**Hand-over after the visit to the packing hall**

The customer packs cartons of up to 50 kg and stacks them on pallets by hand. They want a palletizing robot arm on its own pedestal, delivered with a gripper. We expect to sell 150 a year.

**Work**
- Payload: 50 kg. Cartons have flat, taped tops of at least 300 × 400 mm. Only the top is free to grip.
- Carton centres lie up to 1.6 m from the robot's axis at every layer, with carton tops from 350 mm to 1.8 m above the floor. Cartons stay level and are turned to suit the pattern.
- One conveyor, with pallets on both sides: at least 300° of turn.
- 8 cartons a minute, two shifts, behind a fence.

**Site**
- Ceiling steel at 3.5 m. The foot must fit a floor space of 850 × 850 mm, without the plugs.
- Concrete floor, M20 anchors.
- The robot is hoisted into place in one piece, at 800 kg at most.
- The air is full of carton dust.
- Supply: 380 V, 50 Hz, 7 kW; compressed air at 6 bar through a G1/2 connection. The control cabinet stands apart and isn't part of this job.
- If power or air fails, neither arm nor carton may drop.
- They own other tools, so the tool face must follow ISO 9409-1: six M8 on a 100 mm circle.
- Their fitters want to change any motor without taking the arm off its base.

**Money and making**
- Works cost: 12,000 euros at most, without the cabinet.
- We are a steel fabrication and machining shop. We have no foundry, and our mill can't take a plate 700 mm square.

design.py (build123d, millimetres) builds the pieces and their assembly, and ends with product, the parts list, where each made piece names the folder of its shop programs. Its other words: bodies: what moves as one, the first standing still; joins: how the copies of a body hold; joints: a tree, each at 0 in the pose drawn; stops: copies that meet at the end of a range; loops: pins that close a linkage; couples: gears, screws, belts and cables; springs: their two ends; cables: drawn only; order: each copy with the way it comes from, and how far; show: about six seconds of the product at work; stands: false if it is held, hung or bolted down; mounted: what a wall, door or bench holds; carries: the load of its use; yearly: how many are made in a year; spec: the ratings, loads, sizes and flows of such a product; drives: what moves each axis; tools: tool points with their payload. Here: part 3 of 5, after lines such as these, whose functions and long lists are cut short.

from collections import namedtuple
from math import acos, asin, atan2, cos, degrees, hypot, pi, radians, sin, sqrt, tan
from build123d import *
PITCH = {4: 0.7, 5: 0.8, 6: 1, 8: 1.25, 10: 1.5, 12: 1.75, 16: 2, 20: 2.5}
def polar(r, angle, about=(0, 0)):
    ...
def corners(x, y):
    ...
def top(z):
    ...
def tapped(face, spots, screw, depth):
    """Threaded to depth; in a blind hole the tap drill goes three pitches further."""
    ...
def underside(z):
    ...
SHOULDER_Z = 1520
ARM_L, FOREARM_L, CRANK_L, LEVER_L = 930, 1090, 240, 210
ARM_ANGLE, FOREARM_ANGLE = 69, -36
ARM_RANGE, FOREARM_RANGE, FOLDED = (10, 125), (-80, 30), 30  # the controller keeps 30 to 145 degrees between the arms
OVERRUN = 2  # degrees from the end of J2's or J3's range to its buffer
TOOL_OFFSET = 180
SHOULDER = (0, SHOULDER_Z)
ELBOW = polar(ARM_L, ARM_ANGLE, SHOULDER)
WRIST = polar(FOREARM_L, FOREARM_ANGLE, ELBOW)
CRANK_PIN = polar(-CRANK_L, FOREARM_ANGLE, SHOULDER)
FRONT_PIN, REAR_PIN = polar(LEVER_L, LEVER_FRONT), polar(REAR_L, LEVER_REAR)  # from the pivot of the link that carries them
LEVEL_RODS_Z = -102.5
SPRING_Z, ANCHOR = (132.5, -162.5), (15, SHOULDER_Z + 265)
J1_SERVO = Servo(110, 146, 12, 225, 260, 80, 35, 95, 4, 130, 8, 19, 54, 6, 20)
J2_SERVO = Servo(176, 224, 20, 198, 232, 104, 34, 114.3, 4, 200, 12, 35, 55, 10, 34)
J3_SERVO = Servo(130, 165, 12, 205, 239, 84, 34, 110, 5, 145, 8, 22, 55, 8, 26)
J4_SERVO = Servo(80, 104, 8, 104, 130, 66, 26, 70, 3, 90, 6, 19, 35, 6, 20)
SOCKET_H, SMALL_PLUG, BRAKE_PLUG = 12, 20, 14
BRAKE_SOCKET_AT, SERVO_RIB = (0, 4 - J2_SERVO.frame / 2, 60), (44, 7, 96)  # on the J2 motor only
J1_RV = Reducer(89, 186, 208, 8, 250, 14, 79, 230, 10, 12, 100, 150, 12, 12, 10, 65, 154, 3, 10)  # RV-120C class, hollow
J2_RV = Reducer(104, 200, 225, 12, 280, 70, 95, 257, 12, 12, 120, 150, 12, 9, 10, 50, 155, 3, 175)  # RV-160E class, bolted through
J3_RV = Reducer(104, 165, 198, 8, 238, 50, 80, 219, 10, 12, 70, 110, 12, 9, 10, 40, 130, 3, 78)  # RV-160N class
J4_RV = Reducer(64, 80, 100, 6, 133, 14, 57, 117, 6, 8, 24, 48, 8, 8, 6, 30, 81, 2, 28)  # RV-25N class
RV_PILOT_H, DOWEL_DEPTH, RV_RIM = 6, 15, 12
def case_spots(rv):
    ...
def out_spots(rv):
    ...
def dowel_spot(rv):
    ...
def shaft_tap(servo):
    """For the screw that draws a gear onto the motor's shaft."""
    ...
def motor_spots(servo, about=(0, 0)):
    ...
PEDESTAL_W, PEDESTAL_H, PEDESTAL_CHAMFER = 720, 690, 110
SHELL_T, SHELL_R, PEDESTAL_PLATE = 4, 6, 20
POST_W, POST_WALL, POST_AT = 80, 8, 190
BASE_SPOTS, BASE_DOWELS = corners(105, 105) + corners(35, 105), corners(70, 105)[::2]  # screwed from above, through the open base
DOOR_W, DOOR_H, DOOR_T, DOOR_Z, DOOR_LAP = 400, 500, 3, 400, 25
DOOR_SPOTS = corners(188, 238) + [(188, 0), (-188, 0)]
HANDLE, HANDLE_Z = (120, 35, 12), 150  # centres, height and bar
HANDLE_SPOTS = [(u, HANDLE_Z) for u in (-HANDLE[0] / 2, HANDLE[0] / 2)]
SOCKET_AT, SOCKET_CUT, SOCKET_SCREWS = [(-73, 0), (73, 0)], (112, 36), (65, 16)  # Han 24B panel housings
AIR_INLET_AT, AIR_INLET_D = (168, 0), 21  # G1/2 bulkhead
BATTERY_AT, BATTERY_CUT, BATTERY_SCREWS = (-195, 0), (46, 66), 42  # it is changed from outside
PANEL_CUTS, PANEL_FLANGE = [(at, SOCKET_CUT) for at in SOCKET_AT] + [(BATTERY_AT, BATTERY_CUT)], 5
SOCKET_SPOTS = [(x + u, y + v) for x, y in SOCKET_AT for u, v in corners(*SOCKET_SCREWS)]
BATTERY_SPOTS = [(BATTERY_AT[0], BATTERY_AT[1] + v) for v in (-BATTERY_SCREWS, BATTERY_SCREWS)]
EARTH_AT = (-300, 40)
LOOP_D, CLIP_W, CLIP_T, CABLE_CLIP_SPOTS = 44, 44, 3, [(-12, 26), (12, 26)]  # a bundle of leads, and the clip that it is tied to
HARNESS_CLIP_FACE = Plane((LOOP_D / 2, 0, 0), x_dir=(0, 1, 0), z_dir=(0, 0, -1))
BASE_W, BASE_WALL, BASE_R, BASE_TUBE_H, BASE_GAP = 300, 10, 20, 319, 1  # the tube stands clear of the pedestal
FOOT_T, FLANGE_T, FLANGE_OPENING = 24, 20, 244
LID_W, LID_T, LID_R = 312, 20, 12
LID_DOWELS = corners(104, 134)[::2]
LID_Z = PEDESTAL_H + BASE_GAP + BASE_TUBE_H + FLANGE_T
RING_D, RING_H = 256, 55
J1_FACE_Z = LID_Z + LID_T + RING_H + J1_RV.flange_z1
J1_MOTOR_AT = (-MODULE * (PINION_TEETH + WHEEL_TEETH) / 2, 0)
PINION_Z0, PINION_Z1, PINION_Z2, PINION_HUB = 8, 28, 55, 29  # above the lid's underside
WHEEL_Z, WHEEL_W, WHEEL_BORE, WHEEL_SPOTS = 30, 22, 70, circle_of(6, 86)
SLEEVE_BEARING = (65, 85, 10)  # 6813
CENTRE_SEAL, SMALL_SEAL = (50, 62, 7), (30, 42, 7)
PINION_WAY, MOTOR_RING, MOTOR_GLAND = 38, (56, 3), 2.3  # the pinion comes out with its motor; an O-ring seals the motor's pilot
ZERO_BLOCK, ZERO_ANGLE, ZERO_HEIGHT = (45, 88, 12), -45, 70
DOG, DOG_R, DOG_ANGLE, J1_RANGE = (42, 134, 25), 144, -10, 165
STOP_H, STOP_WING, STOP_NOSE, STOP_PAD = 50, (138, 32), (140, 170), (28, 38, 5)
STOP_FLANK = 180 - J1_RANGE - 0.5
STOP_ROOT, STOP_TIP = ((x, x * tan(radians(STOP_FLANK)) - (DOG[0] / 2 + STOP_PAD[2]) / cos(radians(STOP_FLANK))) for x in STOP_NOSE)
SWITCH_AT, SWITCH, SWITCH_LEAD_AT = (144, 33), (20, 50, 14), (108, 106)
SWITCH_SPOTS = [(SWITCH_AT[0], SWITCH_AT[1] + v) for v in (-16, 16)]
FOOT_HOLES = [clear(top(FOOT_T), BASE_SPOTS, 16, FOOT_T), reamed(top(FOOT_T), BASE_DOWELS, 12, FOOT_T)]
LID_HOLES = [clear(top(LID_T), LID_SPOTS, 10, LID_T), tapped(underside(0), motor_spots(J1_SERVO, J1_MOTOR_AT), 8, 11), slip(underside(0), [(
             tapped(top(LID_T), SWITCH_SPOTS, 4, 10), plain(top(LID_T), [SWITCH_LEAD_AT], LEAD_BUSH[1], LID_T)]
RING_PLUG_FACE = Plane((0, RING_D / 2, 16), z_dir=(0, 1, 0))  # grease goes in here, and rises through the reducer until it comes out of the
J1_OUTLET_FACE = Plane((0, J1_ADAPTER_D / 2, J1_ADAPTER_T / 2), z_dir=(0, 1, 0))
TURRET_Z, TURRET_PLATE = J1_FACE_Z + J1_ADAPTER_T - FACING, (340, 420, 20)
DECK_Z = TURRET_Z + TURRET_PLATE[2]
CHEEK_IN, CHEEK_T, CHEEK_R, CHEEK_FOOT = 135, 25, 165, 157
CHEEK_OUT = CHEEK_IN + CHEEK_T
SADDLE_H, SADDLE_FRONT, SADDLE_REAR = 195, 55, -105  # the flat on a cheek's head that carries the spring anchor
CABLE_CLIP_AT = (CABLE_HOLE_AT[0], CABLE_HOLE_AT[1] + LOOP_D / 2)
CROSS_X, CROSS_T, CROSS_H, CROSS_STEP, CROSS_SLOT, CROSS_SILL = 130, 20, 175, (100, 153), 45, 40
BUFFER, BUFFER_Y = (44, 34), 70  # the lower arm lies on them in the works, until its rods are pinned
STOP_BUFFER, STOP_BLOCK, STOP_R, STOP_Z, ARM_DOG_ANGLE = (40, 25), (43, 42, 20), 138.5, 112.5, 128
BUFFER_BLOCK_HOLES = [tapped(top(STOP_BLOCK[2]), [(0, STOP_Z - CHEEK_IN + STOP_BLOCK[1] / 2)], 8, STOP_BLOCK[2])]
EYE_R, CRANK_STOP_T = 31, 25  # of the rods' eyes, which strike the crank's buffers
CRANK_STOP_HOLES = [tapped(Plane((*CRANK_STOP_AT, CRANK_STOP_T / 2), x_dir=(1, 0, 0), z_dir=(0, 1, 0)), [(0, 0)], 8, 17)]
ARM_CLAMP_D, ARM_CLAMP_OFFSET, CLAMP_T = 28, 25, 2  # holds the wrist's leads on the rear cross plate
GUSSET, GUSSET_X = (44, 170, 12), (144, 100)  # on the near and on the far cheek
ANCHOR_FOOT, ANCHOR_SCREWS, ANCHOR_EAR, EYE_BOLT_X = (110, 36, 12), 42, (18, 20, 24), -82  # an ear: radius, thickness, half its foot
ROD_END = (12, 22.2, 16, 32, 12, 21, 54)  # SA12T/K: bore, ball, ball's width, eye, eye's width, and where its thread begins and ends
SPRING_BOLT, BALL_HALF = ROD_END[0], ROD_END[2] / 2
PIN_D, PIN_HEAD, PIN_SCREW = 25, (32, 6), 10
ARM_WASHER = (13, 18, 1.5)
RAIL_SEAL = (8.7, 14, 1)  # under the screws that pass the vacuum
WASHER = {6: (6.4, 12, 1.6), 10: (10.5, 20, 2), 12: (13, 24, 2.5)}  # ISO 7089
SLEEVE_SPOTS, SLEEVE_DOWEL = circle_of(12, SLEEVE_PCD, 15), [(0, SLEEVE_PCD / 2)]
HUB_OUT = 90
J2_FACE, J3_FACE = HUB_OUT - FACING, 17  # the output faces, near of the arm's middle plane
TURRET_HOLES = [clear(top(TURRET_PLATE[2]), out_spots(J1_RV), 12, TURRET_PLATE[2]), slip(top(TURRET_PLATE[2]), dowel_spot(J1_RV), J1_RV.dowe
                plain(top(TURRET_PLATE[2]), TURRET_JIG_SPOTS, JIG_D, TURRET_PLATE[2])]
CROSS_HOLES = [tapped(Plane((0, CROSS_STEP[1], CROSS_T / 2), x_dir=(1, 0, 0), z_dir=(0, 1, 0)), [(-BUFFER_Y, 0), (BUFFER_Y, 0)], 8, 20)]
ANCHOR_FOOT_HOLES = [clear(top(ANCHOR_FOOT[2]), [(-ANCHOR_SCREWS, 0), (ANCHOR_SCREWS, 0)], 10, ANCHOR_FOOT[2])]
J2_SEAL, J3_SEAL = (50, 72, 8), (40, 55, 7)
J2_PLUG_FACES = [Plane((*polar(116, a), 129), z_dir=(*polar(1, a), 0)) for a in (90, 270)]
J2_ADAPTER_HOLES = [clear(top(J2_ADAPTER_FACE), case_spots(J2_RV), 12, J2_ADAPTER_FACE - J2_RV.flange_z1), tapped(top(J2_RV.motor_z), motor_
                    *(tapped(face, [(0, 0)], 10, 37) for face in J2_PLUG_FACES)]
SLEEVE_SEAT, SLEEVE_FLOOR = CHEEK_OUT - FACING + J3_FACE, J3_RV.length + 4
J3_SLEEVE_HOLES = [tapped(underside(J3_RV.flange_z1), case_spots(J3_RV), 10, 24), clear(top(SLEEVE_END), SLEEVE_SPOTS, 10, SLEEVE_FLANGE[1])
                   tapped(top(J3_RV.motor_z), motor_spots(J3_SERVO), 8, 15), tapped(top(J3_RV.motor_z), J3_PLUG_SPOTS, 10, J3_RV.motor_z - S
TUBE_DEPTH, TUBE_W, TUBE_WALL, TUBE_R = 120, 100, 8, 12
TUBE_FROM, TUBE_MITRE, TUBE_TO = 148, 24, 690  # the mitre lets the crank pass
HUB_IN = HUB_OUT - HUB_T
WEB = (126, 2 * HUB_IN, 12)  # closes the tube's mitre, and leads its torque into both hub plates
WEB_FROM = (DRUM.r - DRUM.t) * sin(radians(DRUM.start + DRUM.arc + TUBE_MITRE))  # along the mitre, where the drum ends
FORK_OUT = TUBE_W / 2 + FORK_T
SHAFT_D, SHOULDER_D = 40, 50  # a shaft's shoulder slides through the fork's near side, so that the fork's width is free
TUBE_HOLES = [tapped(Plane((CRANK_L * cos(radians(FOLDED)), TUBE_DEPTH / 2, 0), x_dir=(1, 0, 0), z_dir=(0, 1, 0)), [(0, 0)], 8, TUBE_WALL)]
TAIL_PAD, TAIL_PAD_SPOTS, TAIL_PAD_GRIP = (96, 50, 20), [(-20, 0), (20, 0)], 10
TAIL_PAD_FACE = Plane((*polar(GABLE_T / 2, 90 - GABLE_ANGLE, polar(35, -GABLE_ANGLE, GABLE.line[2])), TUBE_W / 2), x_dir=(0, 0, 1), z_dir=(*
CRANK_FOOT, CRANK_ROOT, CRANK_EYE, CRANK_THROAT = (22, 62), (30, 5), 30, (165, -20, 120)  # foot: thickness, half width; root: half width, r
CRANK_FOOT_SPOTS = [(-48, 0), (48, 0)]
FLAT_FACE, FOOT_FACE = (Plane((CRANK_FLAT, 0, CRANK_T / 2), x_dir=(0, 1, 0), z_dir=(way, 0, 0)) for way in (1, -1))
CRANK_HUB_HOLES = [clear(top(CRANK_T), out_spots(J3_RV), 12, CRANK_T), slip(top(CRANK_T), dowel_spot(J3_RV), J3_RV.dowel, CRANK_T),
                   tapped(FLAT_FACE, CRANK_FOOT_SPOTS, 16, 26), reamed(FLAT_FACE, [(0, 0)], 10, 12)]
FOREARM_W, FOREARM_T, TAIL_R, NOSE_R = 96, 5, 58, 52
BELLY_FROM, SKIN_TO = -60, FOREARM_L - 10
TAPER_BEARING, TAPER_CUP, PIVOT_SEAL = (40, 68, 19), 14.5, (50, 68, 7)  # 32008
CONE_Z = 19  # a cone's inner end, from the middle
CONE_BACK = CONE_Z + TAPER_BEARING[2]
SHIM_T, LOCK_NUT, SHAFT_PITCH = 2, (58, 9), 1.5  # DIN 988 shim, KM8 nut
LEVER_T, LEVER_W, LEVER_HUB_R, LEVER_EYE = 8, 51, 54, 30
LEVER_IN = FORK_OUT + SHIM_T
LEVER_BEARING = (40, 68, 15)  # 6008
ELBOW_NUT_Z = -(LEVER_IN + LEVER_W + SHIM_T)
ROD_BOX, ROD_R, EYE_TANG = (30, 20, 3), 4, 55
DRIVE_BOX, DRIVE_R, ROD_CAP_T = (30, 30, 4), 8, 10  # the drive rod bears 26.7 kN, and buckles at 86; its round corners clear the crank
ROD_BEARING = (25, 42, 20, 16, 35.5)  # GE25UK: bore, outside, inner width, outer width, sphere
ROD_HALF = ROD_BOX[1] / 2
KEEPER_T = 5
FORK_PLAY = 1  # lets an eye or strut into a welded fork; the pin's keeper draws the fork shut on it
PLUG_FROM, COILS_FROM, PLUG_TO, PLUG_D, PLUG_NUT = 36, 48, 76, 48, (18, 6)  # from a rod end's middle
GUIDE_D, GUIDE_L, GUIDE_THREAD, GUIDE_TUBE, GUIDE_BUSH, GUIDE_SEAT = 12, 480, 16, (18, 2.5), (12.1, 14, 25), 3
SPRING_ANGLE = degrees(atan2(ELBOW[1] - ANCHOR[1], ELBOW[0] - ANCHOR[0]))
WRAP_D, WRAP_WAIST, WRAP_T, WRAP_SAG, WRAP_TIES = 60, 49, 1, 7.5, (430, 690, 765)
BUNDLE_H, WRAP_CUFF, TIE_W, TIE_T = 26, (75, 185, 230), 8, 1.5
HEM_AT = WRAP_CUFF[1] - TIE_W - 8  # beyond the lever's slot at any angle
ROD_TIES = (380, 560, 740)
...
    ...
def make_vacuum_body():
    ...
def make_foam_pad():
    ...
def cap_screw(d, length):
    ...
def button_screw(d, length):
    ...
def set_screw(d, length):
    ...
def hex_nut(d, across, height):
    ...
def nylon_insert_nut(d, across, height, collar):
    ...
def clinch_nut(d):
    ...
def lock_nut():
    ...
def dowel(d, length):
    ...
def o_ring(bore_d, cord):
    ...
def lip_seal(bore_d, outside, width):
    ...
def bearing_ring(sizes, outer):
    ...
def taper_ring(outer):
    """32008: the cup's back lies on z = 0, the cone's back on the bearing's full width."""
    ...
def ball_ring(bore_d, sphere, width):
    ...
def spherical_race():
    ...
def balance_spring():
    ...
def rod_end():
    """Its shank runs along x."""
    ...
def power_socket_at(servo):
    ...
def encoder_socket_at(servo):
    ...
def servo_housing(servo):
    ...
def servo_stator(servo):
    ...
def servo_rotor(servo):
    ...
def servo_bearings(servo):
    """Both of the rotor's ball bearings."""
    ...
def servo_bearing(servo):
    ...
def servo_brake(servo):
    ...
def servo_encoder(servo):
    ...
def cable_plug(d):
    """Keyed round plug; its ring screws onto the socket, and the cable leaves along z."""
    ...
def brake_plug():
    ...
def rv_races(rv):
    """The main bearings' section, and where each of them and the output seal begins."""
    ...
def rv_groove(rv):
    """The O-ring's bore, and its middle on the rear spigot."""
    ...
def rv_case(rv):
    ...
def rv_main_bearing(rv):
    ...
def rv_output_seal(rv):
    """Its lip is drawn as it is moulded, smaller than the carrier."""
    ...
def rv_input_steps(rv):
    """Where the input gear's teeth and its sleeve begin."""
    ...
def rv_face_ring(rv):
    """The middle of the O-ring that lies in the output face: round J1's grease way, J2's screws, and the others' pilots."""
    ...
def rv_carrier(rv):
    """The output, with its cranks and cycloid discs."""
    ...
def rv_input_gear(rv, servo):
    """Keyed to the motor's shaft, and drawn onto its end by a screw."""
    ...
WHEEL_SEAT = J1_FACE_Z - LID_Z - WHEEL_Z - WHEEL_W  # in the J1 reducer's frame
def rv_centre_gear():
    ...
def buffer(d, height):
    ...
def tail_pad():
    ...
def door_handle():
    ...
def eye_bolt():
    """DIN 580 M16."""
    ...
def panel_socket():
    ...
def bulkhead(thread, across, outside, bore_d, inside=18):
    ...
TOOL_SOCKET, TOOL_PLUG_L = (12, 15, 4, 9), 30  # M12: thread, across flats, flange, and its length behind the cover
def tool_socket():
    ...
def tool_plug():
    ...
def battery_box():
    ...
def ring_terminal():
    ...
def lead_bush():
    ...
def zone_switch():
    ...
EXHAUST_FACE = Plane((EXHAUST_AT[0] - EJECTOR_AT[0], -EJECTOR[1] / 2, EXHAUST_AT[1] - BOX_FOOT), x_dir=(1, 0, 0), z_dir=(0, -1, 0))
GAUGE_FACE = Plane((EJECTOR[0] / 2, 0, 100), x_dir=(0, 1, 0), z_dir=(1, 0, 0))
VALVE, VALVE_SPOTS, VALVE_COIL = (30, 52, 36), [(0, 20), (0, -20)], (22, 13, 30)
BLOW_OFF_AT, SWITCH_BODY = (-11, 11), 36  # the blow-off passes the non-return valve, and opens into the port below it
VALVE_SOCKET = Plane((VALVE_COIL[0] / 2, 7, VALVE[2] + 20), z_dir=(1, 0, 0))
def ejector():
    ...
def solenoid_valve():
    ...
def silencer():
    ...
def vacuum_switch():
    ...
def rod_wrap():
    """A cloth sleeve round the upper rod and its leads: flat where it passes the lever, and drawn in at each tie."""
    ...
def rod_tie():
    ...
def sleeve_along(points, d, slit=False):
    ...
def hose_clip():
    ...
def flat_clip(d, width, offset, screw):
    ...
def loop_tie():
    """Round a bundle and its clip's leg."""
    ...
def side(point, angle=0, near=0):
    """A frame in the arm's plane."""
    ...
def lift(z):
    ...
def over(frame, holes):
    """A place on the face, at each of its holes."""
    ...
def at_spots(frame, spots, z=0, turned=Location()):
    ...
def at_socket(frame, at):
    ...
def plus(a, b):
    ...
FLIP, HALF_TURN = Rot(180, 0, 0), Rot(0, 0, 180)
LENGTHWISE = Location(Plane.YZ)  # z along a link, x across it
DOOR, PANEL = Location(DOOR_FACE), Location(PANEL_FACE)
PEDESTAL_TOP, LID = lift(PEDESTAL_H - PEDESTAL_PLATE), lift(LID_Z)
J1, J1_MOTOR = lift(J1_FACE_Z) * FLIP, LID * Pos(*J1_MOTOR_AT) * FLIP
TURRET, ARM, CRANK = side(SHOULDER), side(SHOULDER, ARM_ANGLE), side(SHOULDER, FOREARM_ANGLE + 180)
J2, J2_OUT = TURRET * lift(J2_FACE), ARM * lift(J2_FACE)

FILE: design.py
J3, J3_OUT = TURRET * lift(J3_FACE) * FLIP * HALF_TURN, CRANK * lift(J3_FACE) * FLIP
J2_MOTOR, J3_MOTOR = J2 * lift(J2_RV.motor_z), J3 * lift(J3_RV.motor_z)
CROSS_PLATES = [Rot(0, 0, a) * Location(Plane.YZ.offset(CROSS_X).shift_origin((CROSS_X, 0, DECK_Z))) for a in (0, 180)]
GUSSETS = [Location(Plane((x - s * GUSSET[2] / 2, s * CHEEK_OUT, DECK_Z), x_dir=(0, s, 0), z_dir=(s, 0, 0))) for s, out in zip((-1, 1), GUSSET_X) for x in (out, -out)]
CLIPS = [TURRET * Pos(*CABLE_CLIP_AT, CHEEK_OUT), TURRET * Pos(*CABLE_CLIP_AT, -CHEEK_OUT) * Rot(0, 180, 0), PEDESTAL_TOP * Location(HARNESS_CLIP_FACE)]
ARM_CLAMP = over(CROSS_PLATES[1], CROSS_HOLES[0])[0] * HALF_TURN
SADDLES = [Pos(0, s * (CHEEK_IN + CHEEK_T / 2), SHOULDER_Z + SADDLE_H) for s in (-1, 1)]
STOP = LID * Rot(0, 0, DOG_ANGLE + 180) * lift(LID_T)
STOP_PADS = [STOP * Pos(STOP_TIP[0], s * STOP_TIP[1], STOP_H - STOP_PAD[1] / 2) * Rot(0, 0, s * STOP_FLANK) * Rot(-s * 90, 0, 0) * Pos(-STOP_PAD[0] / 2, 0) for s in (1, -1)]
UPRIGHT = Rot(90, 0, 0)  # a block's width along z, its face toward -y
BUFFER_BLOCKS = [side(SHOULDER, angle + s * OVERRUN + ARM_DOG_ANGLE, CHEEK_IN - STOP_BLOCK[1] / 2) * Pos(STOP_R, s * (1.5 * STOP_BLOCK[2] + STOP_BUFFER[1])) * Rot(0, 0, 90 - s * 90) * UPRIGHT for angle, s in zip(ARM_RANGE, (-1, 1))]
CRANK_STOP, GABLE_AT = TURRET * lift(-CRANK_STOP_T / 2), ARM * lift(-TUBE_W / 2)
STOP_BUFFERS = [over(frame, holes[0])[0] for frame, holes in (*((block, BUFFER_BLOCK_HOLES) for block in BUFFER_BLOCKS), (CRANK_STOP, CRANK_STOP_HOLES), (ARM, TUBE_HOLES))]
MITRE = ARM * Location(Plane((*polar(TUBE_FROM * cos(radians(TUBE_MITRE)), -TUBE_MITRE), 0), x_dir=(*polar(1, 90 - TUBE_MITRE), 0), z_dir=(*polar(-1, -TUBE_MITRE), 0)))
CRANK_HUB_AT, CRANK_SOLE = CRANK * lift(J3_FACE), CRANK * lift(J3_FACE) * Location(FLAT_FACE)
SPRING_FEET = [side(ANCHOR, SPRING_ANGLE, near) for near in SPRING_Z]
SPRING_HEADS = [side(ELBOW, SPRING_ANGLE + 180, near) for near in SPRING_Z]
SPRING_ENDS = [end for pair in zip(SPRING_FEET, SPRING_HEADS) for end in pair]
OUTWARD = [Location(), FLIP]  # on the near and on the far side
EAR_FACE, BALL_FACE = lift(BALL_HALF + ANCHOR_EAR[1]), FLIP * lift(BALL_HALF + WASHER[SPRING_BOLT][2])  # what an anchor's bolt clamps
FOREARM, LEVER, WRIST_SIDE = side(ELBOW, FOREARM_ANGLE), side(ELBOW), side(WRIST)
PIVOTS = [FOREARM, FOREARM * Pos(FOREARM_L, 0)]
PIVOT_ENDS = [pivot * way for pivot in PIVOTS for way in OUTWARD]
LEVER_HUB_AT = LEVER * lift(-LEVER_IN - LEVER_W)
LEVER_RINGS = [LEVER_HUB_AT * lift(z) for z in (LEVER_W - LEVER_BEARING[2], 0)]
DRIVE_ROD = side(CRANK_PIN, ARM_ANGLE)
LOWER_ROD = side(plus(SHOULDER, REAR_PIN), ARM_ANGLE, LEVEL_RODS_Z)
UPPER_ROD = side(plus(ELBOW, FRONT_PIN), FOREARM_ANGLE, LEVEL_RODS_Z)
EYES = [rod * end for rod, length in ((DRIVE_ROD, ARM_L), (LOWER_ROD, ARM_L), (UPPER_ROD, FOREARM_L)) for end in (Location(), Pos(length, 0) * HALF_TURN)]
PIN_HEADS = [EYES[0] * FLIP * lift(ROD_HALF), EYES[1] * FLIP * lift(FOREARM_W / 2), EYES[2] * lift(ROD_HALF), EYES[3] * lift(LEVER_W / 2), EYES[4] * lift(LEVER_W / 2), EYES[5] * lift(WRIST_GRIP - ROD_HALF)]
KEEPERS = [head * FLIP * lift(grip) for head, grip in zip(PIN_HEADS, (CRANK_GRIP, FOREARM_W, TURRET_GRIP, LEVER_W, LEVER_W, WRIST_GRIP))]
WRAP = UPPER_ROD * Pos(0, -WRAP_SAG) * LENGTHWISE
WRIST_LEVEL = Pos(WRIST[0], 0, WRIST[1])
HOSE_CLIP = WRIST_SIDE * lift(TUBE_W / 2) * Location(HOSE_CLIP_FACE)
WRIST_FLOOR = WRIST_LEVEL * Pos(TOOL_OFFSET, 0, FLOOR_TOP - FLOOR_T)
J4 = WRIST_LEVEL * Pos(TOOL_OFFSET, 0, J4_FACE_Z)
J4_MOTOR = J4 * Rot(0, 0, -90) * lift(J4_RV.motor_z)
J4_INPUT = J4_MOTOR * lift(-J4_RV.motor_z)
TOOL = J4 * lift(-TOOL_FLANGE_T)
TOOL_SIDE = TOOL * Location(Plane.XZ)
TOOL_HALVES = [TOOL, TOOL * HALF_TURN]
COVER_AT = TOOL * lift(COVER_Z)
TOOL_FRONT = COVER_AT * Location(COVER_FRONT)
RAILS = [half * Pos(0, -BOX_OUT - RAIL[1] / 2, BOX_FOOT) for half in TOOL_HALVES]
VACUUM_LID = TOOL * lift(BOX_FOOT - VACUUM_LID_T)
VACUUM_BODY = VACUUM_LID * lift(-GASKET_GAP - VACUUM_BODY_T)
EJECTOR_PLACE = TOOL * Pos(*EJECTOR_AT, BOX_FOOT)
VALVE_PLACE = EJECTOR_PLACE * lift(EJECTOR[2])
TOOL_SOCKET_AT = TOOL_FRONT * Pos(LEAD_INLET_Y, INLET_Z)
LEAD_CLIP = TOOL_FRONT * Pos(*LEAD_CLIP_AT, -BOX_SKIN) * FLIP
GRIPPER_PLUGS = [VALVE_PLACE * Location(VALVE_SOCKET), EJECTOR_PLACE * Location(GAUGE_FACE) * lift(SWITCH_BODY)]
MOTORS = [(J1_MOTOR, J1_SERVO), (J2_MOTOR, J2_SERVO), (J3_MOTOR, J3_SERVO), (J4_MOTOR, J4_SERVO)]
POWER_PLUGS = [at_socket(frame, power_socket_at(servo)) for frame, servo in MOTORS]
J2_BRAKE_PLUG = at_socket(J2_MOTOR, BRAKE_SOCKET_AT)
ENCODER_PLUGS = [at_socket(frame, encoder_socket_at(servo)) for frame, servo in MOTORS]


def copies_of(piece, places):
    return [place * piece for place in places]


if __name__ == "__main__":
    assembly = Compound(children=[
        Location() * make_pedestal_floor(),  # Pedestal floor-1
        *copies_of(make_pedestal_post(), at_spots(Location(), corners(POST_AT, POST_AT), PEDESTAL_PLATE)),  # Pedestal post
        PEDESTAL_TOP * make_pedestal_top(),  # Pedestal top-1
        HALF_TURN * make_front_shell(),  # Front shell-1
        Location() * make_rear_shell(),  # Rear shell-1
        DOOR * make_service_door(),  # Service door-1
        DOOR * Pos(0, HANDLE_Z, DOOR_T) * door_handle(),  # Door handle-1
        *copies_of(button_screw(6, 12), at_spots(DOOR, HANDLE_SPOTS, 0, FLIP)),  # Handle screw
        *copies_of(clinch_nut(6), at_spots(DOOR, DOOR_SPOTS, -SHELL_T, FLIP)),  # Door nut
        *copies_of(button_screw(6, 12), at_spots(DOOR, DOOR_SPOTS, DOOR_T)),  # Door screw
        PANEL * Pos(*SOCKET_AT[0]) * panel_socket(),  # Power socket-1
        PANEL * Pos(*SOCKET_AT[1]) * panel_socket(),  # Signal socket-1
        *copies_of(cap_screw(4, 10), at_spots(PANEL, SOCKET_SPOTS + BATTERY_SPOTS, PANEL_FLANGE)),  # Panel screw
        PANEL * Pos(*AIR_INLET_AT) * bulkhead(AIR_INLET_D, 27, 24, HOSE_D),  # Air inlet-1
        PANEL * Pos(*AIR_INLET_AT, -SHELL_T) * FLIP * hex_nut(AIR_INLET_D, 27, 6),  # Air inlet nut-1
        PANEL * Pos(*BATTERY_AT) * battery_box(),  # Encoder battery-1
        Pos(*EARTH_AT, PEDESTAL_PLATE) * ring_terminal(),  # Earth terminal-1
        Pos(*EARTH_AT, PEDESTAL_PLATE + 1) * cap_screw(6, 12),  # Earth screw-1

        lift(PEDESTAL_H + BASE_GAP) * make_base_tube(),  # Base tube-1
        lift(PEDESTAL_H) * make_base_foot(),  # Base foot-1
        lift(LID_Z - FLANGE_T) * make_base_flange(),  # Base flange-1
        *copies_of(dowel(12, 30), at_spots(lift(PEDESTAL_H), BASE_DOWELS, -12)),  # Base dowel
        *copies_of(cap_screw(16, 45), over(lift(PEDESTAL_H), FOOT_HOLES[0])),  # Base screw
        *copies_of(dowel(10, 30), at_spots(LID, LID_DOWELS, -18)),  # Lid dowel
        LID * make_base_lid(),  # Base lid-1
        LID * lift(LID_T) * make_gear_ring(),  # Gear ring-1
        LID * lift(LID_T) * Location(RING_PLUG_FACE) * lift(-1) * set_screw(10, 12),  # J1 grease plug-1
        LID * Rot(0, 0, ZERO_ANGLE) * Pos(RING_D / 2, 0, LID_T + ZERO_BLOCK[1] / 2) * LENGTHWISE * make_zero_block(),  # Zero block-1
        *copies_of(cap_screw(10, 35), over(LID, LID_HOLES[0])),  # Lid screw
        STOP * make_stop_block(),  # Stop block-1
        *copies_of(flat_bar(*STOP_PAD), STOP_PADS),  # Stop pad
        LID * Pos(*SWITCH_AT, LID_T) * zone_switch(),  # Zone switch-1
        *copies_of(cap_screw(4, 16), at_spots(LID, SWITCH_SPOTS, LID_T + SWITCH[2] - 5)),  # Switch screw
        LID * Pos(*SWITCH_LEAD_AT, LID_T) * lead_bush(),  # Lead bush-1
        J1_MOTOR * servo_housing(J1_SERVO),  # J1 motor housing-1
        J1_MOTOR * servo_stator(J1_SERVO),  # J1 stator-1
        J1_MOTOR * servo_rotor(J1_SERVO),  # J1 rotor-1
        *copies_of(servo_bearing(J1_SERVO), [J1_MOTOR * lift(z) for z in servo_bearings(J1_SERVO)]),  # J1 rotor bearing
        J1_MOTOR * servo_brake(J1_SERVO),  # J1 brake-1
        J1_MOTOR * servo_encoder(J1_SERVO),  # J1 encoder-1
        *copies_of(cap_screw(8, 20), at_spots(J1_MOTOR, motor_spots(J1_SERVO), J1_SERVO.flange)),  # J1 motor screw
        LID * Pos(*J1_MOTOR_AT) * make_j1_pinion(),  # J1 pinion-1
        LID * Pos(*J1_MOTOR_AT, PINION_Z2) * ring(6.4, 24, 2),  # Pinion washer-1
        LID * Pos(*J1_MOTOR_AT, PINION_Z2 + 2) * cap_screw(6, 16),  # Pinion screw-1
        LID * Pos(*J1_MOTOR_AT, J1_SERVO.pilot_h + MOTOR_GLAND / 2) * o_ring(*MOTOR_RING),  # J1 motor O-ring-1
        LID * lift(1.5) * lip_seal(*CENTRE_SEAL),  # Centre tube seal-1
        LID * lift(LID_T - SLEEVE_BEARING[2]) * bearing_ring(SLEEVE_BEARING, True),  # Centre bearing outer ring-1
        LID * lift(LID_T - SLEEVE_BEARING[2]) * bearing_ring(SLEEVE_BEARING, False),  # Centre bearing inner ring-1
        LID * lift(WHEEL_Z) * make_j1_wheel(),  # J1 wheel-1
        *copies_of(cap_screw(6, 30), at_spots(LID, WHEEL_SPOTS, WHEEL_Z, FLIP)),  # Wheel screw
        J1 * rv_case(J1_RV),  # J1 reducer case-1
        J1 * rv_carrier(J1_RV),  # J1 reducer carrier-1
        J1 * rv_centre_gear(),  # J1 reducer input-1
        *copies_of(rv_main_bearing(J1_RV), [J1 * lift(z) for z in rv_races(J1_RV)[1]]),  # J1 main bearing
        J1 * lift(J1_RV.body_z) * rv_output_seal(J1_RV),  # J1 output seal-1
        J1 * lift(rv_groove(J1_RV)[1]) * o_ring(rv_groove(J1_RV)[0], J1_RV.cord),  # J1 O-ring-1
        J1 * Pos(*rv_face_ring(J1_RV)) * o_ring(J1_RV.ring_d, J1_RV.cord),  # J1 face ring-1
        *copies_of(cap_screw(10, 80), at_spots(J1, case_spots(J1_RV), J1_RV.flange_z0, FLIP)),  # J1 case screw

        lift(J1_FACE_Z) * make_j1_adapter(),  # J1 adapter-1
        lift(J1_FACE_Z) * Location(J1_OUTLET_FACE) * lift(-1) * set_screw(8, 10),  # J1 outlet plug-1
        J1 * Pos(*dowel_spot(J1_RV)[0], DOWEL_DEPTH) * FLIP * dowel(10, 45),  # Turret dowel-1
        lift(TURRET_Z) * make_turret_plate(),  # Turret plate-1
        *copies_of(cap_screw(12, 55), over(lift(TURRET_Z), TURRET_HOLES[0])),  # Turret screw
        TURRET * lift(CHEEK_IN) * make_near_cheek(),  # Near cheek-1
        TURRET * lift(-CHEEK_OUT) * make_far_cheek(),  # Far cheek-1
        *copies_of(make_cross_plate(), CROSS_PLATES),  # Cross plate
        *copies_of(make_turret_gusset(), GUSSETS),  # Turret gusset
        Rot(0, 0, DOG_ANGLE) * Pos(DOG_R, 0, TURRET_Z - DOG[1] / 2) * LENGTHWISE * make_stop_dog(),  # Stop dog-1
        *copies_of(make_buffer_block(), BUFFER_BLOCKS),  # Buffer block
        CRANK_STOP * make_crank_stop(),  # Crank stop-1
        *copies_of(buffer(*STOP_BUFFER), STOP_BUFFERS),  # Stop buffer
        *copies_of(buffer(*BUFFER), over(CROSS_PLATES[0], CROSS_HOLES[0])),  # Buffer
        ARM_CLAMP * flat_clip(ARM_CLAMP_D, 15, ARM_CLAMP_OFFSET, 8),  # Lead clamp-1
        ARM_CLAMP * lift(CLAMP_T) * cap_screw(8, 16),  # Lead clamp screw-1
        *copies_of(make_cable_clip(), [clip * Rot(0, -90, 0) * lift(-CLIP_W / 2) for clip in CLIPS]),  # Cable clip
        *copies_of(cap_screw(6, 12), [place for clip in CLIPS for place in at_spots(clip, CABLE_CLIP_SPOTS, CLIP_T)]),  # Clip screw
        Location() * sleeve_along(LOOP_PATH, LOOP_D),  # Loop sleeve-1

        *copies_of(ring(LOOP_D - 2 * WRAP_T, LOOP_D, SHORT_SLEEVE_L), [clip * Pos(0, -LOOP_D / 2, 30 - SHORT_SLEEVE_L) for clip in CLIPS[1:]]),  # Short sleeve
        *copies_of(loop_tie(), [clip * lift(16) for clip in CLIPS]),  # Loop tie
        *copies_of(make_anchor_foot(), SADDLES),  # Anchor foot
        *copies_of(make_anchor_ear(), [side(ANCHOR, 0, near + BALL_HALF) for near in SPRING_Z]),  # Anchor ear
        *copies_of(cap_screw(10, 30), [place for foot in SADDLES for place in over(foot, ANCHOR_FOOT_HOLES[0])]),  # Anchor screw
        *copies_of(eye_bolt(), [saddle * Pos(EYE_BOLT_X, 0) for saddle in SADDLES]),  # Eye bolt
        *copies_of(cap_screw(SPRING_BOLT, 55), [foot * face for foot, face in zip(SPRING_FEET, (EAR_FACE, BALL_FACE))]),  # Anchor bolt
        *copies_of(nylon_insert_nut(SPRING_BOLT, 18, 10.8, 3.6), [foot * face for foot, face in zip(SPRING_FEET, (BALL_FACE, EAR_FACE))]),  # Anchor nut

        J2 * rv_case(J2_RV),  # J2 reducer case-1
        J2_OUT * rv_carrier(J2_RV),  # J2 reducer carrier-1
        J2 * rv_input_gear(J2_RV, J2_SERVO),  # J2 reducer input-1
        J2 * lift(rv_input_steps(J2_RV)[0]) * FLIP * cap_screw(8, 80),  # J2 gear screw-1
        *copies_of(rv_main_bearing(J2_RV), [J2 * lift(z) for z in rv_races(J2_RV)[1]]),  # J2 main bearing
        J2 * lift(J2_RV.body_z) * rv_output_seal(J2_RV),  # J2 output seal-1
        J2 * lift(rv_groove(J2_RV)[1]) * o_ring(rv_groove(J2_RV)[0], J2_RV.cord),  # J2 O-ring-1
        J2 * Pos(*rv_face_ring(J2_RV)) * o_ring(J2_RV.ring_d, J2_RV.cord),  # J2 face ring-1
        *copies_of(ring(*ARM_WASHER), at_spots(J2_OUT, out_spots(J2_RV), J2_RV.length - 12)),  # Arm washer
        *copies_of(cap_screw(12, 120), at_spots(J2_OUT, out_spots(J2_RV), J2_RV.length - 12 + ARM_WASHER[2])),  # Arm screw
        *copies_of(dowel(10, 30), [out * Pos(*dowel_spot(rv)[0], -DOWEL_DEPTH) for out, rv in ((J2_OUT, J2_RV), (J3_OUT, J3_RV))]),  # Output dowel
        J2 * make_j2_adapter(),  # J2 adapter-1
        J2 * lift(J2_RV.motor_z - 7) * FLIP * lip_seal(*J2_SEAL),  # J2 input seal-1
        *copies_of(set_screw(10, 12), [J2 * Location(face) * lift(-1) for face in J2_PLUG_FACES]),  # J2 grease plug
        *copies_of(ring(*WASHER[12]), over(J2, J2_ADAPTER_HOLES[0])),  # J2 case washer
        *copies_of(cap_screw(12, 70), over(J2 * lift(WASHER[12][2]), J2_ADAPTER_HOLES[0])),  # J2 case screw
        J2_MOTOR * servo_housing(J2_SERVO),  # J2 motor housing-1
        J2_MOTOR * servo_stator(J2_SERVO),  # J2 stator-1
        J2_MOTOR * servo_rotor(J2_SERVO),  # J2 rotor-1
        *copies_of(servo_bearing(J2_SERVO), [J2_MOTOR * lift(z) for z in servo_bearings(J2_SERVO)]),  # J2 rotor bearing
        J2_MOTOR * servo_brake(J2_SERVO),  # J2 brake-1
        J2_MOTOR * servo_encoder(J2_SERVO),  # J2 encoder-1
        *copies_of(cap_screw(12, 40), at_spots(J2_MOTOR, motor_spots(J2_SERVO), J2_SERVO.flange)),  # J2 motor screw

        J3 * make_j3_sleeve(),  # J3 sleeve-1
        J3 * Pos(*SLEEVE_DOWEL[0], SLEEVE_SEAT - DOWEL_DEPTH - 2) * dowel(10, 30),  # Sleeve dowel-1
        *copies_of(ring(*WASHER[10]), over(J3, J3_SLEEVE_HOLES[1])),  # Sleeve washer
        *copies_of(cap_screw(10, 35), over(J3 * lift(WASHER[10][2]), J3_SLEEVE_HOLES[1])),  # Sleeve screw
        J3 * lift(J3_RV.motor_z - 8) * FLIP * lip_seal(*J3_SEAL),  # J3 input seal-1
        *copies_of(set_screw(10, 12), over(J3, J3_SLEEVE_HOLES[3])),  # J3 grease plug
        J3 * rv_case(J3_RV),  # J3 reducer case-1
        J3_OUT * rv_carrier(J3_RV),  # J3 reducer carrier-1
        J3 * rv_input_gear(J3_RV, J3_SERVO),  # J3 reducer input-1
        J3 * lift(rv_input_steps(J3_RV)[0]) * FLIP * cap_screw(8, 55),  # J3 gear screw-1
        *copies_of(rv_main_bearing(J3_RV), [J3 * lift(z) for z in rv_races(J3_RV)[1]]),  # J3 main bearing
        J3 * lift(J3_RV.body_z) * rv_output_seal(J3_RV),  # J3 output seal-1
        J3 * lift(rv_groove(J3_RV)[1]) * o_ring(rv_groove(J3_RV)[0], J3_RV.cord),  # J3 O-ring-1
        J3 * Pos(*rv_face_ring(J3_RV)) * o_ring(J3_RV.ring_d, J3_RV.cord),  # J3 face ring-1
        *copies_of(cap_screw(10, 50), at_spots(J3, case_spots(J3_RV), J3_RV.flange_z0, FLIP)),  # J3 case screw
        J3_MOTOR * servo_housing(J3_SERVO),  # J3 motor housing-1
        J3_MOTOR * servo_stator(J3_SERVO),  # J3 stator-1
        J3_MOTOR * servo_rotor(J3_SERVO),  # J3 rotor-1
        *copies_of(servo_bearing(J3_SERVO), [J3_MOTOR * lift(z) for z in servo_bearings(J3_SERVO)]),  # J3 rotor bearing
        J3_MOTOR * servo_brake(J3_SERVO),  # J3 brake-1
        J3_MOTOR * servo_encoder(J3_SERVO),  # J3 encoder-1
        *copies_of(cap_screw(8, 25), at_spots(J3_MOTOR, motor_spots(J3_SERVO), J3_SERVO.flange)),  # J3 motor screw
        CRANK_HUB_AT * make_crank_hub(),  # Crank hub-1
        CRANK_HUB_AT * make_crank(),  # Crank-1
        *copies_of(cap_screw(12, 45), over(CRANK_HUB_AT, CRANK_HUB_HOLES[0])),  # Crank screw
        CRANK_SOLE * lift(-12) * dowel(10, 30),  # Crank dowel-1
        *copies_of(cap_screw(16, 45), at_spots(CRANK_SOLE, CRANK_FOOT_SPOTS, CRANK_FOOT[0])),  # Crank foot screw

        ARM * make_arm_tube(),  # Arm tube-1
        ARM * lift(HUB_IN) * make_hub_plate(),  # Hub plate-1
        ARM * lift(-HUB_OUT) * make_hub_ring(),  # Hub ring-1
        *copies_of(make_hub_pad(), [ARM * lift(z) for z in (TUBE_W / 2, -HUB_IN)]),  # Hub pad
        MITRE * Pos(WEB_FROM + WEB[0] / 2, 0) * make_hub_web(),  # Hub web-1
        ARM * Rot(0, 0, ARM_DOG_ANGLE) * Pos(STOP_R, STOP_BLOCK[2] / 2, HUB_OUT + STOP_BLOCK[1] / 2) * UPRIGHT * make_arm_dog(),  # Arm dog-1
        ARM * lift(-HUB_IN) * make_hub_drum(),  # Hub drum-1
        ARM * lift(TUBE_W / 2) * make_near_fork_plate(),  # Near fork plate-1
        ARM * lift(-FORK_OUT) * make_fork_plate(),  # Fork plate-1
        ARM * Pos(ARM_L, 0, FORK_OUT) * make_fork_boss(),  # Fork boss-1
        GABLE_AT * make_arm_gable(),  # Arm gable-1
        GABLE_AT * Location(TAIL_PAD_FACE) * tail_pad(),  # Tail pad-1
        *copies_of(cap_screw(6, 16), at_spots(GABLE_AT * Location(TAIL_PAD_FACE), TAIL_PAD_SPOTS, TAIL_PAD_GRIP)),  # Tail pad screw

        *copies_of(make_forearm_side(), [FOREARM * lift(z) for z in (FOREARM_W / 2 - FOREARM_T, -FOREARM_W / 2)]),  # Forearm side
        FOREARM * lift(FOREARM_T - FOREARM_W / 2) * make_forearm_back(),  # Forearm back-1
        FOREARM * Pos(*on_line(BELLY_LINE, (BELLY_FROM + SKIN_TO) / 2)) * Rot(0, 0, degrees(atan2(BELLY_LINE[1], 1))) * Rot(90, 0, 0) * lift(-FOREARM_T / 2) * make_forearm_belly(),  # Forearm belly-1
        *copies_of(make_pivot_boss(), PIVOTS),  # Pivot boss
        *copies_of(taper_ring(True), [end * lift(CONE_Z) for end in PIVOT_ENDS]),  # Pivot bearing cup
        *copies_of(taper_ring(False), [end * lift(CONE_Z) for end in PIVOT_ENDS]),  # Pivot bearing cone
        *copies_of(make_cone_spacer(), [pivot * lift(-CONE_Z) for pivot in PIVOTS]),  # Cone spacer
        *copies_of(make_seal_sleeve(), [pivot * FLIP * lift(CONE_BACK) for pivot in PIVOTS]),  # Seal sleeve
        *copies_of(lip_seal(*PIVOT_SEAL), [end * lift(FOREARM_W / 2 - 0.5) * FLIP for end in PIVOT_ENDS]),  # Pivot seal
        LEVER * make_elbow_shaft(),  # Elbow shaft-1
        WRIST_SIDE * make_wrist_shaft(),  # Wrist shaft-1
        WRIST_SIDE * lift(WRIST_OUT + 8) * button_screw(10, 12),  # Shaft plug-1
        *copies_of(ring(SHAFT_D, 50, SHIM_T), [LEVER * lift(-LEVER_IN), LEVER * lift(ELBOW_NUT_Z), WRIST_SIDE * lift(-WRIST_OUT - SHIM_T)]),  # Shim
        *copies_of(lock_nut(), [LEVER * lift(ELBOW_NUT_Z) * FLIP, WRIST_SIDE * lift(-WRIST_OUT - SHIM_T) * FLIP]),  # Lock nut
        *copies_of(make_lever_plate(), [LEVER_HUB_AT * lift(z) for z in (LEVER_W - LEVER_T, 0)]),  # Lever plate
        LEVER_HUB_AT * make_lever_hub(),  # Lever hub-1
        LEVER_HUB_AT * lift(LEVER_BEARING[2]) * make_lever_sleeve(),  # Lever sleeve-1
        *copies_of(bearing_ring(LEVER_BEARING, True), LEVER_RINGS),  # Lever bearing outer ring
        *copies_of(bearing_ring(LEVER_BEARING, False), LEVER_RINGS),  # Lever bearing inner ring

        DRIVE_ROD * LENGTHWISE * lift(EYE_TANG + ROD_CAP_T) * make_drive_rod_tube(),  # Drive rod tube-1
        *copies_of(make_rod_cap(), [DRIVE_ROD * LENGTHWISE * lift(z) for z in (EYE_TANG, ARM_L - EYE_TANG - ROD_CAP_T)]),  # Rod cap
        LOWER_ROD * LENGTHWISE * lift(EYE_TANG) * make_short_rod_tube(),  # Short rod tube-1
        UPPER_ROD * LENGTHWISE * lift(EYE_TANG) * make_long_rod_tube(),  # Long rod tube-1
        *copies_of(make_rod_eye(), [eye * lift(-ROD_HALF) for eye in EYES]),  # Rod eye
        *copies_of(spherical_race(), EYES),  # Eye bearing race
        *copies_of(ball_ring(ROD_BEARING[0], ROD_BEARING[4], ROD_BEARING[2]), EYES),  # Eye bearing ball
        PIN_HEADS[0] * make_crank_pin(),  # Crank pin-1
        PIN_HEADS[1] * make_tail_pin(),  # Tail pin-1
        PIN_HEADS[2] * make_turret_pin(),  # Turret pin-1
        *copies_of(make_lever_pin(), PIN_HEADS[3:5]),  # Lever pin
        PIN_HEADS[5] * make_wrist_pin(),  # Wrist pin-1
        *copies_of(make_pin_keeper(), KEEPERS),  # Pin keeper
        *copies_of(cap_screw(PIN_SCREW, 20), [keeper * lift(KEEPER_T) for keeper in KEEPERS]),  # Keeper screw
        EYES[0] * lift(ROD_HALF) * make_crank_spacer(),  # Crank spacer-1
        *copies_of(make_tail_spacer(), [EYES[1] * way * lift(FORK_HALF) for way in OUTWARD]),  # Tail spacer
        EYES[2] * FLIP * lift(ROD_HALF) * make_turret_spacer(),  # Turret spacer-1
        *copies_of(make_lever_spacer(), [eye * way * lift(FORK_HALF) for eye in EYES[3:5] for way in OUTWARD]),  # Lever spacer
        EYES[5] * lift(ROD_HALF) * make_wrist_spacer(),  # Wrist spacer-1
        WRIST_SIDE * Pos(*FRONT_PIN, (FORK_PLAY - TUBE_W) / 2) * make_wrist_strut(),  # Wrist strut-1
        WRAP * rod_wrap(),  # Rod wrap-1
        *copies_of(ring(WRAP_WAIST, WRAP_WAIST + 2 * TIE_T, TIE_W), [WRAP * lift(z - TIE_W / 2) for z in WRAP_TIES]),  # Wrap tie
        UPPER_ROD * sleeve_along(SLACK_PATH, WRAP_WAIST, slit=True),  # Slack sleeve-1
        WRIST_LEVEL * sleeve_along(SHROUD_PATH, SHROUD_D),  # Hose sleeve-1
        HOSE_CLIP * hose_clip(),  # Hose clip-1
        HOSE_CLIP * lift(CLAMP_T) * button_screw(5, 10),  # Hose clip screw-1
        *copies_of(rod_tie(), [LOWER_ROD * LENGTHWISE * lift(z) for z in ROD_TIES] + [UPPER_ROD * LENGTHWISE * lift(HEM_AT + 4)]),  # Rod tie

        *copies_of(balance_spring(), [foot * LENGTHWISE * lift(COILS_FROM) for foot in SPRING_FEET]),  # Balance spring
        *copies_of(make_spring_plug(), [end * LENGTHWISE for end in SPRING_ENDS]),  # Spring plug
        *copies_of(hex_nut(SPRING_BOLT, *PLUG_NUT), [end * LENGTHWISE * lift(PLUG_FROM - PLUG_NUT[1]) for end in SPRING_ENDS]),  # Plug nut
        *copies_of(rod_end(), SPRING_ENDS),  # Rod end eye
        *copies_of(ball_ring(*ROD_END[:3]), SPRING_ENDS),  # Rod end ball
        *copies_of(make_guide_rod(), [foot * LENGTHWISE * lift(PLUG_TO - GUIDE_SEAT) for foot in SPRING_FEET]),  # Guide rod
        *copies_of(make_guide_tube(), [head * LENGTHWISE * lift(PLUG_TO - GUIDE_SEAT) for head in SPRING_HEADS]),  # Guide tube
        *copies_of(ring(*GUIDE_BUSH), [head * LENGTHWISE * lift(PLUG_TO - GUIDE_SEAT + GUIDE_L - GUIDE_BUSH[2]) for head in SPRING_HEADS]),  # Guide bush
        *copies_of(ring(*WASHER[SPRING_BOLT]), [end * way * lift(BALL_HALF) for end, way in zip(SPRING_ENDS, (FLIP, Location(), FLIP, FLIP))]),  # Spring washer
        *copies_of(cap_screw(SPRING_BOLT, 35), [head * way * lift(BALL_HALF + WASHER[SPRING_BOLT][2]) for head, way in zip(SPRING_HEADS, OUTWARD)]),  # Spring screw

        WRIST_SIDE * lift(TUBE_W / 2) * make_near_wrist_side(),  # Near wrist side-1
        WRIST_SIDE * lift(-WRIST_OUT) * make_wrist_side(),  # Wrist side-1
        WRIST_FLOOR * make_wrist_floor(),  # Wrist floor-1
        WRIST_FLOOR * lift(FLOOR_T) * make_wrist_front(),  # Wrist front-1
        WRIST_LEVEL * Pos(TOOL_OFFSET, 0, LUG_Z) * make_wrist_lug(),  # Wrist lug-1
        J4 * rv_case(J4_RV),  # J4 reducer case-1
        J4 * rv_carrier(J4_RV),  # J4 reducer carrier-1
        J4_INPUT * rv_input_gear(J4_RV, J4_SERVO),  # J4 reducer input-1
        J4_INPUT * lift(rv_input_steps(J4_RV)[0]) * FLIP * cap_screw(6, 35),  # J4 gear screw-1
        *copies_of(rv_main_bearing(J4_RV), [J4 * lift(z) for z in rv_races(J4_RV)[1]]),  # J4 main bearing
        J4 * lift(J4_RV.body_z) * rv_output_seal(J4_RV),  # J4 output seal-1
        J4 * lift(rv_groove(J4_RV)[1]) * o_ring(rv_groove(J4_RV)[0], J4_RV.cord),  # J4 O-ring-1
        J4 * Pos(*rv_face_ring(J4_RV)) * o_ring(J4_RV.ring_d, J4_RV.cord),  # J4 face ring-1
        *copies_of(cap_screw(6, 55), at_spots(J4, case_spots(J4_RV), J4_RV.flange_z0, FLIP)),  # J4 case screw
        WRIST_FLOOR * lift(FLOOR_T - 4.5) * FLIP * lip_seal(*SMALL_SEAL),  # J4 input seal-1
        *copies_of(set_screw(6, 8), over(WRIST_FLOOR, WRIST_FLOOR_HOLES[2]) + [TOOL * Location(J4_OUTLET_FACE) * lift(-0.5)]),  # J4 grease plug
        J4_MOTOR * servo_housing(J4_SERVO),  # J4 motor housing-1
        J4_MOTOR * servo_stator(J4_SERVO),  # J4 stator-1
        J4_MOTOR * servo_rotor(J4_SERVO),  # J4 rotor-1
        *copies_of(servo_bearing(J4_SERVO), [J4_MOTOR * lift(z) for z in servo_bearings(J4_SERVO)]),  # J4 rotor bearing
        J4_MOTOR * servo_brake(J4_SERVO),  # J4 brake-1
        J4_MOTOR * servo_encoder(J4_SERVO),  # J4 encoder-1
        *copies_of(cap_screw(6, 16), at_spots(J4_MOTOR, motor_spots(J4_SERVO), J4_SERVO.flange)),  # J4 motor screw
        POWER_PLUGS[1] * cable_plug(J2_SERVO.plug),  # Large plug-1
        POWER_PLUGS[2] * cable_plug(J3_SERVO.plug),  # Middle plug-1
        *copies_of(cable_plug(SMALL_PLUG), ENCODER_PLUGS + POWER_PLUGS[::3]),  # Small plug
        J2_BRAKE_PLUG * brake_plug(),  # Brake plug-1

        TOOL * make_tool_flange(),  # Tool flange-1
        *copies_of(cap_screw(8, 25), at_spots(J4, out_spots(J4_RV), -TOOL_GRIP, FLIP)),  # Flange screw
        J4 * Pos(*dowel_spot(J4_RV)[0], DOWEL_DEPTH) * FLIP * dowel(6, 24),  # Flange dowel-1
        TOOL * Pos(*TOOL_DOWEL[0], -8) * dowel(8, 20),  # Tool dowel-1
        TOOL * lift(-BOX_TOP_T) * make_housing_top(),  # Housing top-1
        TOOL * make_tool_spigot(),  # Tool spigot-1
        *copies_of(cap_screw(8, 25), at_spots(TOOL, TOOL_SPOTS, -BOX_TOP_T, FLIP)),  # Tool screw
        TOOL_SIDE * lift(BOX_IN) * make_housing_near_side(),  # Housing near side-1
        TOOL_SIDE * lift(-BOX_OUT) * make_housing_far_side(),  # Housing far side-1
        TOOL * Pos(-BOX_X, 0, -(BOX_H + BOX_TOP_T) / 2) * LENGTHWISE * make_housing_back(),  # Housing back-1
        *copies_of(make_housing_skirt(), [half * Location(Plane.XZ) * lift(-BOX_IN) for half in TOOL_HALVES]),  # Housing skirt
        *copies_of(make_housing_ledge(), [half * Pos(0, -BOX_OUT - LEDGE[1] / 2, BOX_FOOT + RAIL[2]) for half in TOOL_HALVES]),  # Housing ledge
        *copies_of(make_housing_gusset(), [half * HALF_TURN * Pos(-TOOL_GUSSET[2] / 2, BOX_OUT, BOX_FOOT + RAIL[2] + LEDGE[2]) * LENGTHWISE for half in TOOL_HALVES] + [TOOL_SIDE * Pos(BOX_X, COVER_Z + 4, -TOOL_GUSSET[2] / 2)]),  # Housing gusset
        COVER_AT * make_housing_cover(),  # Housing cover-1
        *copies_of(clinch_nut(5), at_spots(TOOL_SIDE, COVER_SPOTS, BOX_IN - BOX_SKIN, FLIP)),  # Cover nut
        *copies_of(button_screw(5, 12), at_spots(TOOL_SIDE, COVER_SPOTS, BOX_OUT) + at_spots(TOOL_SIDE, COVER_SPOTS, -BOX_OUT, FLIP)),  # Cover screw
        LEAD_CLIP * flat_clip(LEAD_CLIP_D, 10, LEAD_CLIP_OFFSET, 5),  # Lead clip-1
        TOOL_FRONT * Pos(*LEAD_CLIP_AT) * button_screw(5, 12),  # Lead clip screw-1
        LEAD_CLIP * lift(CLAMP_T) * nylon_insert_nut(5, 8, 4.7, 1.5),  # Lead clip nut-1
        TOOL_FRONT * Pos(HOSE_INLET_Y, INLET_Z) * bulkhead(20, 24, 16, HOSE_D + 0.2, 10),  # Hose inlet-1
        TOOL_FRONT * Pos(HOSE_INLET_Y, INLET_Z, -BOX_SKIN) * FLIP * hex_nut(20, 26, 6),  # Hose inlet nut-1
        TOOL_SOCKET_AT * tool_socket(),  # Tool socket-1
        TOOL_SOCKET_AT * lift(TOOL_SOCKET[2]) * tool_plug(),  # Tool plug-1
        TOOL_SOCKET_AT * lift(-BOX_SKIN) * FLIP * hex_nut(*TOOL_SOCKET[:3]),  # Tool socket nut-1
        EJECTOR_PLACE * ejector(),  # Ejector-1
        *copies_of(cap_screw(5, 16), at_spots(TOOL, EJECTOR_SPOTS, BOX_FOOT + EJECTOR_FOOT[2])),  # Ejector screw
        VALVE_PLACE * solenoid_valve(),  # Vacuum valve-1
        *copies_of(cap_screw(4, 45), at_spots(VALVE_PLACE, VALVE_SPOTS, VALVE[2])),  # Valve screw
        EJECTOR_PLACE * Location(EXHAUST_FACE) * silencer(),  # Silencer-1
        EJECTOR_PLACE * Location(GAUGE_FACE) * vacuum_switch(),  # Vacuum switch-1
        *copies_of(brake_plug(), GRIPPER_PLUGS),  # Gripper plug
        *copies_of(make_pad_rail(), RAILS),  # Pad rail
        *copies_of(ring(*WASHER[6]), [place for rail in RAILS for place in over(rail, RAIL_HOLES[0])]),  # Rail washer
        *copies_of(cap_screw(6, 30), [place * lift(WASHER[6][2]) for rail in RAILS for place in over(rail, RAIL_HOLES[0])]),  # Rail lock screw
        *copies_of(ring(*RAIL_SEAL), at_spots(VACUUM_LID, RAIL_SPOTS, 0, FLIP)),  # Rail screw seal
        *copies_of(cap_screw(8, 30), at_spots(VACUUM_LID, RAIL_SPOTS, -RAIL_SEAL[2], FLIP)),  # Rail screw
        VACUUM_LID * make_vacuum_lid(),  # Vacuum lid-1
        VACUUM_LID * Pos(*EJECTOR_AT, VACUUM_LID_T - PORT_GROOVE[1] / 2) * o_ring(*PORT_RING),  # Port O-ring-1
        VACUUM_LID * lift(-(GASKET_GAP + GASKET_T) / 2) * make_vacuum_gasket(),  # Vacuum gasket-1

        VACUUM_BODY * make_vacuum_body(),  # Vacuum body-1
        *copies_of(button_screw(5, 25), over(VACUUM_LID, VACUUM_LID_HOLES[0])),  # Pad screw
        VACUUM_BODY * lift(-FOAM_T) * make_foam_pad(),  # Foam pad-1
    ])


# ================================================================ Product
GREY, PEDESTAL_GREY, CHARCOAL, BLACK = "#d0d3d3 paint", "#bfc3c8 paint", "#2a2d36 paint", "#101012 paint"
GOLD, BLACKENED, WHITE_LEAD = "#a8923c zinc steel", "blackened steel", "#e6e6ee plastic"
S235, S355, C45, CRMO, ALU = "mild steel S235", "structural steel S355", "steel C45", "alloy steel 42CrMo4", "aluminium 6061-T6"
PAYLOAD, J2_TORQUE, J3_TORQUE = 490, 1568, 1600  # N, N m
ROD_END_NAME = "maintenance-free rod end bearing SA12T/K, M12 male"
UP, DOWN, NEAR, FAR, FRONT, BACK = (0, 0, 1), (0, 0, -1), (0, -1, 0), (0, 1, 0), (1, 0, 0), (-1, 0, 0)


def made(material, finish, *names):
    return {name: {"folder": name.lower().replace(" ", "_"), "material": material, "finish": finish} for name in names}


def bought(name, finish, material, grams, threads=None):
    return {"bought": name, "finish": finish, "material": material, "grams": grams, **({"threads": threads} if threads else {})}


def standard(name, finish=BLACKENED):
    return {"bought": name, "finish": finish}


def thread(male, d, pitch, start, end):
    return {"male": male, "d": d, "pitch": pitch, "from": list(start), "to": list(end)}


def threads_in(holes):
    return [thread(False, holes.d, PITCH[holes.d], *(holes.face.from_local_coords((x, y, z)) for z in (0, -holes.depth))) for x, y in holes.spots]


def socket_thread(at, plug):
    return thread(True, plug - 6, 1, at, (at[0], at[1] - SOCKET_H, at[2]))


def plug_thread(plug):
    return [thread(False, plug - 6, 1, (0, 0, 2), (0, 0, SOCKET_H))]


def servo_pieces(axis, servo, name, grams):
    """The mass of such a motor, shared among its parts by estimate"""
    shaft_end = threads_in(shaft_tap(servo))
    sockets = [socket_thread(power_socket_at(servo), servo.plug)] + ([socket_thread(BRAKE_SOCKET_AT, BRAKE_PLUG)] if servo is J2_SERVO else [])
    parts = {"motor housing": (BLACK, "aluminium", 0.28, sockets), "stator": ("copper", "steel", 0.35, None), "rotor": ("steel", "steel", 0.22, shaft_end),
             "rotor bearing": ("steel", "steel", 0.01, None), "brake": (BLACKENED, "steel", 0.1, None), "encoder": (BLACK, "aluminium", 0.03, [socket_thread(encoder_socket_at(servo), SMALL_PLUG)])}
    return {f"{axis} {part}": bought(name, finish, material, round(share * grams), threads) for part, (finish, material, share, threads) in parts.items()}


def reducer_pieces(axis, rv, name, grams, finish):
    output = None if rv is J2_RV else threads_in(tapped(underside(0), out_spots(rv), rv.out_screw, 2 * rv.out_screw + 1))
    wheel = threads_in(tapped(top(WHEEL_SEAT), WHEEL_SPOTS, 6, 10)) if rv is J1_RV else None
    parts = {"reducer case": (finish, "steel", None), "reducer carrier": ("steel", "steel", output), "reducer input": ("steel", "steel", wheel),
             "main bearing": ("steel", "steel", None), "output seal": ("black rubber", "rubber NBR", None)}
    return {**{f"{axis} {part}": bought(name, finish, material, share, threads) for share, (part, (finish, material, threads)) in zip(grams, parts.items())},
            f"{axis} O-ring": {"bought": f"ORING {rv_groove(rv)[0]:g}x{rv.cord}", "material": "rubber NBR"},
            f"{axis} face ring": {"bought": f"ORING {rv.ring_d}x{rv.cord}", "material": "rubber NBR"}}


def seal(sizes, grams):
    return bought("rotary shaft lip seal DIN 3760 {}x{}x{}".format(*sizes), "black rubber", "rubber NBR", grams)


def each(name, *numbers):
    """each("Pin", 3): the first three copies."""
    return [f"{name}-{k}" for k in range(1, numbers[0] + 1)]


def copy(name, *numbers):
    return [f"{name}-{k}" for k in numbers]


def one(*names):
    return [f"{name}-1" for name in names]


def motor_case(axis):
    return one(f"{axis} motor housing", f"{axis} stator", f"{axis} brake", f"{axis} encoder") + each(f"{axis} rotor bearing", 2)


def reducer_case(axis):
    return one(f"{axis} reducer case", f"{axis} output seal") + each(f"{axis} main bearing", 2)


def whole_motor(axis):
    return motor_case(axis) + one(f"{axis} rotor")


def whole_reducer(axis):
    return reducer_case(axis) + one(f"{axis} reducer carrier")


def joined(how, hosts, guests):
    return [[host, guest, how] for host in hosts for guest in guests]


def paired(how, hosts, guests):
    return [[host, guest, how] for host, guest in zip(hosts, guests)]


def put(copies, way=None, travel=60, **more):
    return {"put": copies, **({"from": [round(v, 6) for v in way], "travel": travel} if way else {}), **more}


def group(name, *steps):
    return {"group": name, "steps": list(steps)}


def heading(angle):
    return (cos(radians(angle)), 0, sin(radians(angle)))


def level(angle):
    return (*polar(1, angle), 0)


def point(place, *at):
    return [round(v, 3) for v in (place * Pos(*at)).position] if at else [round(v, 3) for v in place.position]


def hinge(name, on, moves, place, axis=FAR, **more):
    return {"name": name, "type": "hinge", "on": on, "moves": moves, "at": point(place), "axis": list(axis), **more}


def pin(first, second, place):
    return {"between": [first, second], "at": point(place), "axis": list(FAR)}


def reduction(axis, follows, ratio):
    return {"follows": follows, "drive": axis, "ratio": ratio, "between": one(f"{axis} reducer input", f"{axis} reducer carrier"), "unit": True}


def drive(axis, rated, peak, speed):
    return {"joint": axis, "by": one(f"{axis} stator", f"{axis} rotor"), "rated": rated, "peak": peak, "speed": speed, "brake": True}


def rod_steps(name, tube, first, angle, caps=()):
    eyes = (first, first + 1)
    return group(name, put([tube]), *(put([cap], heading(angle + way)) for cap, way in zip(caps, (180, 0))), put(copy("Rod eye", first), heading(angle + 180)), put(copy("Rod eye", first + 1), heading(angle)),
                 *(put(copy("Eye bearing race", k) + copy("Eye bearing ball", k), NEAR, 30) for k in eyes))


def pin_steps(name, k, way, travel):
    back = [-v for v in way]
    return [put([name], way, travel), put(copy("Pin keeper", k), back, 20), put(copy("Keeper screw", k), back, 25)]


def pivot_steps(k):
    """The bearings and seals of one of the forearm's bosses; the far seal's lip holds its sleeve."""
    steps = [put(copy("Cone spacer", k), NEAR, 80)]
    for n, way in ((2 * k - 1, NEAR), (2 * k, FAR)):
        steps += [put(copy("Pivot bearing cup", n) + copy("Pivot bearing cone", n), way, 40), put(copy("Pivot seal", n), way, 20)]
    return steps + [put(copy("Seal sleeve", k), FAR, 20)]
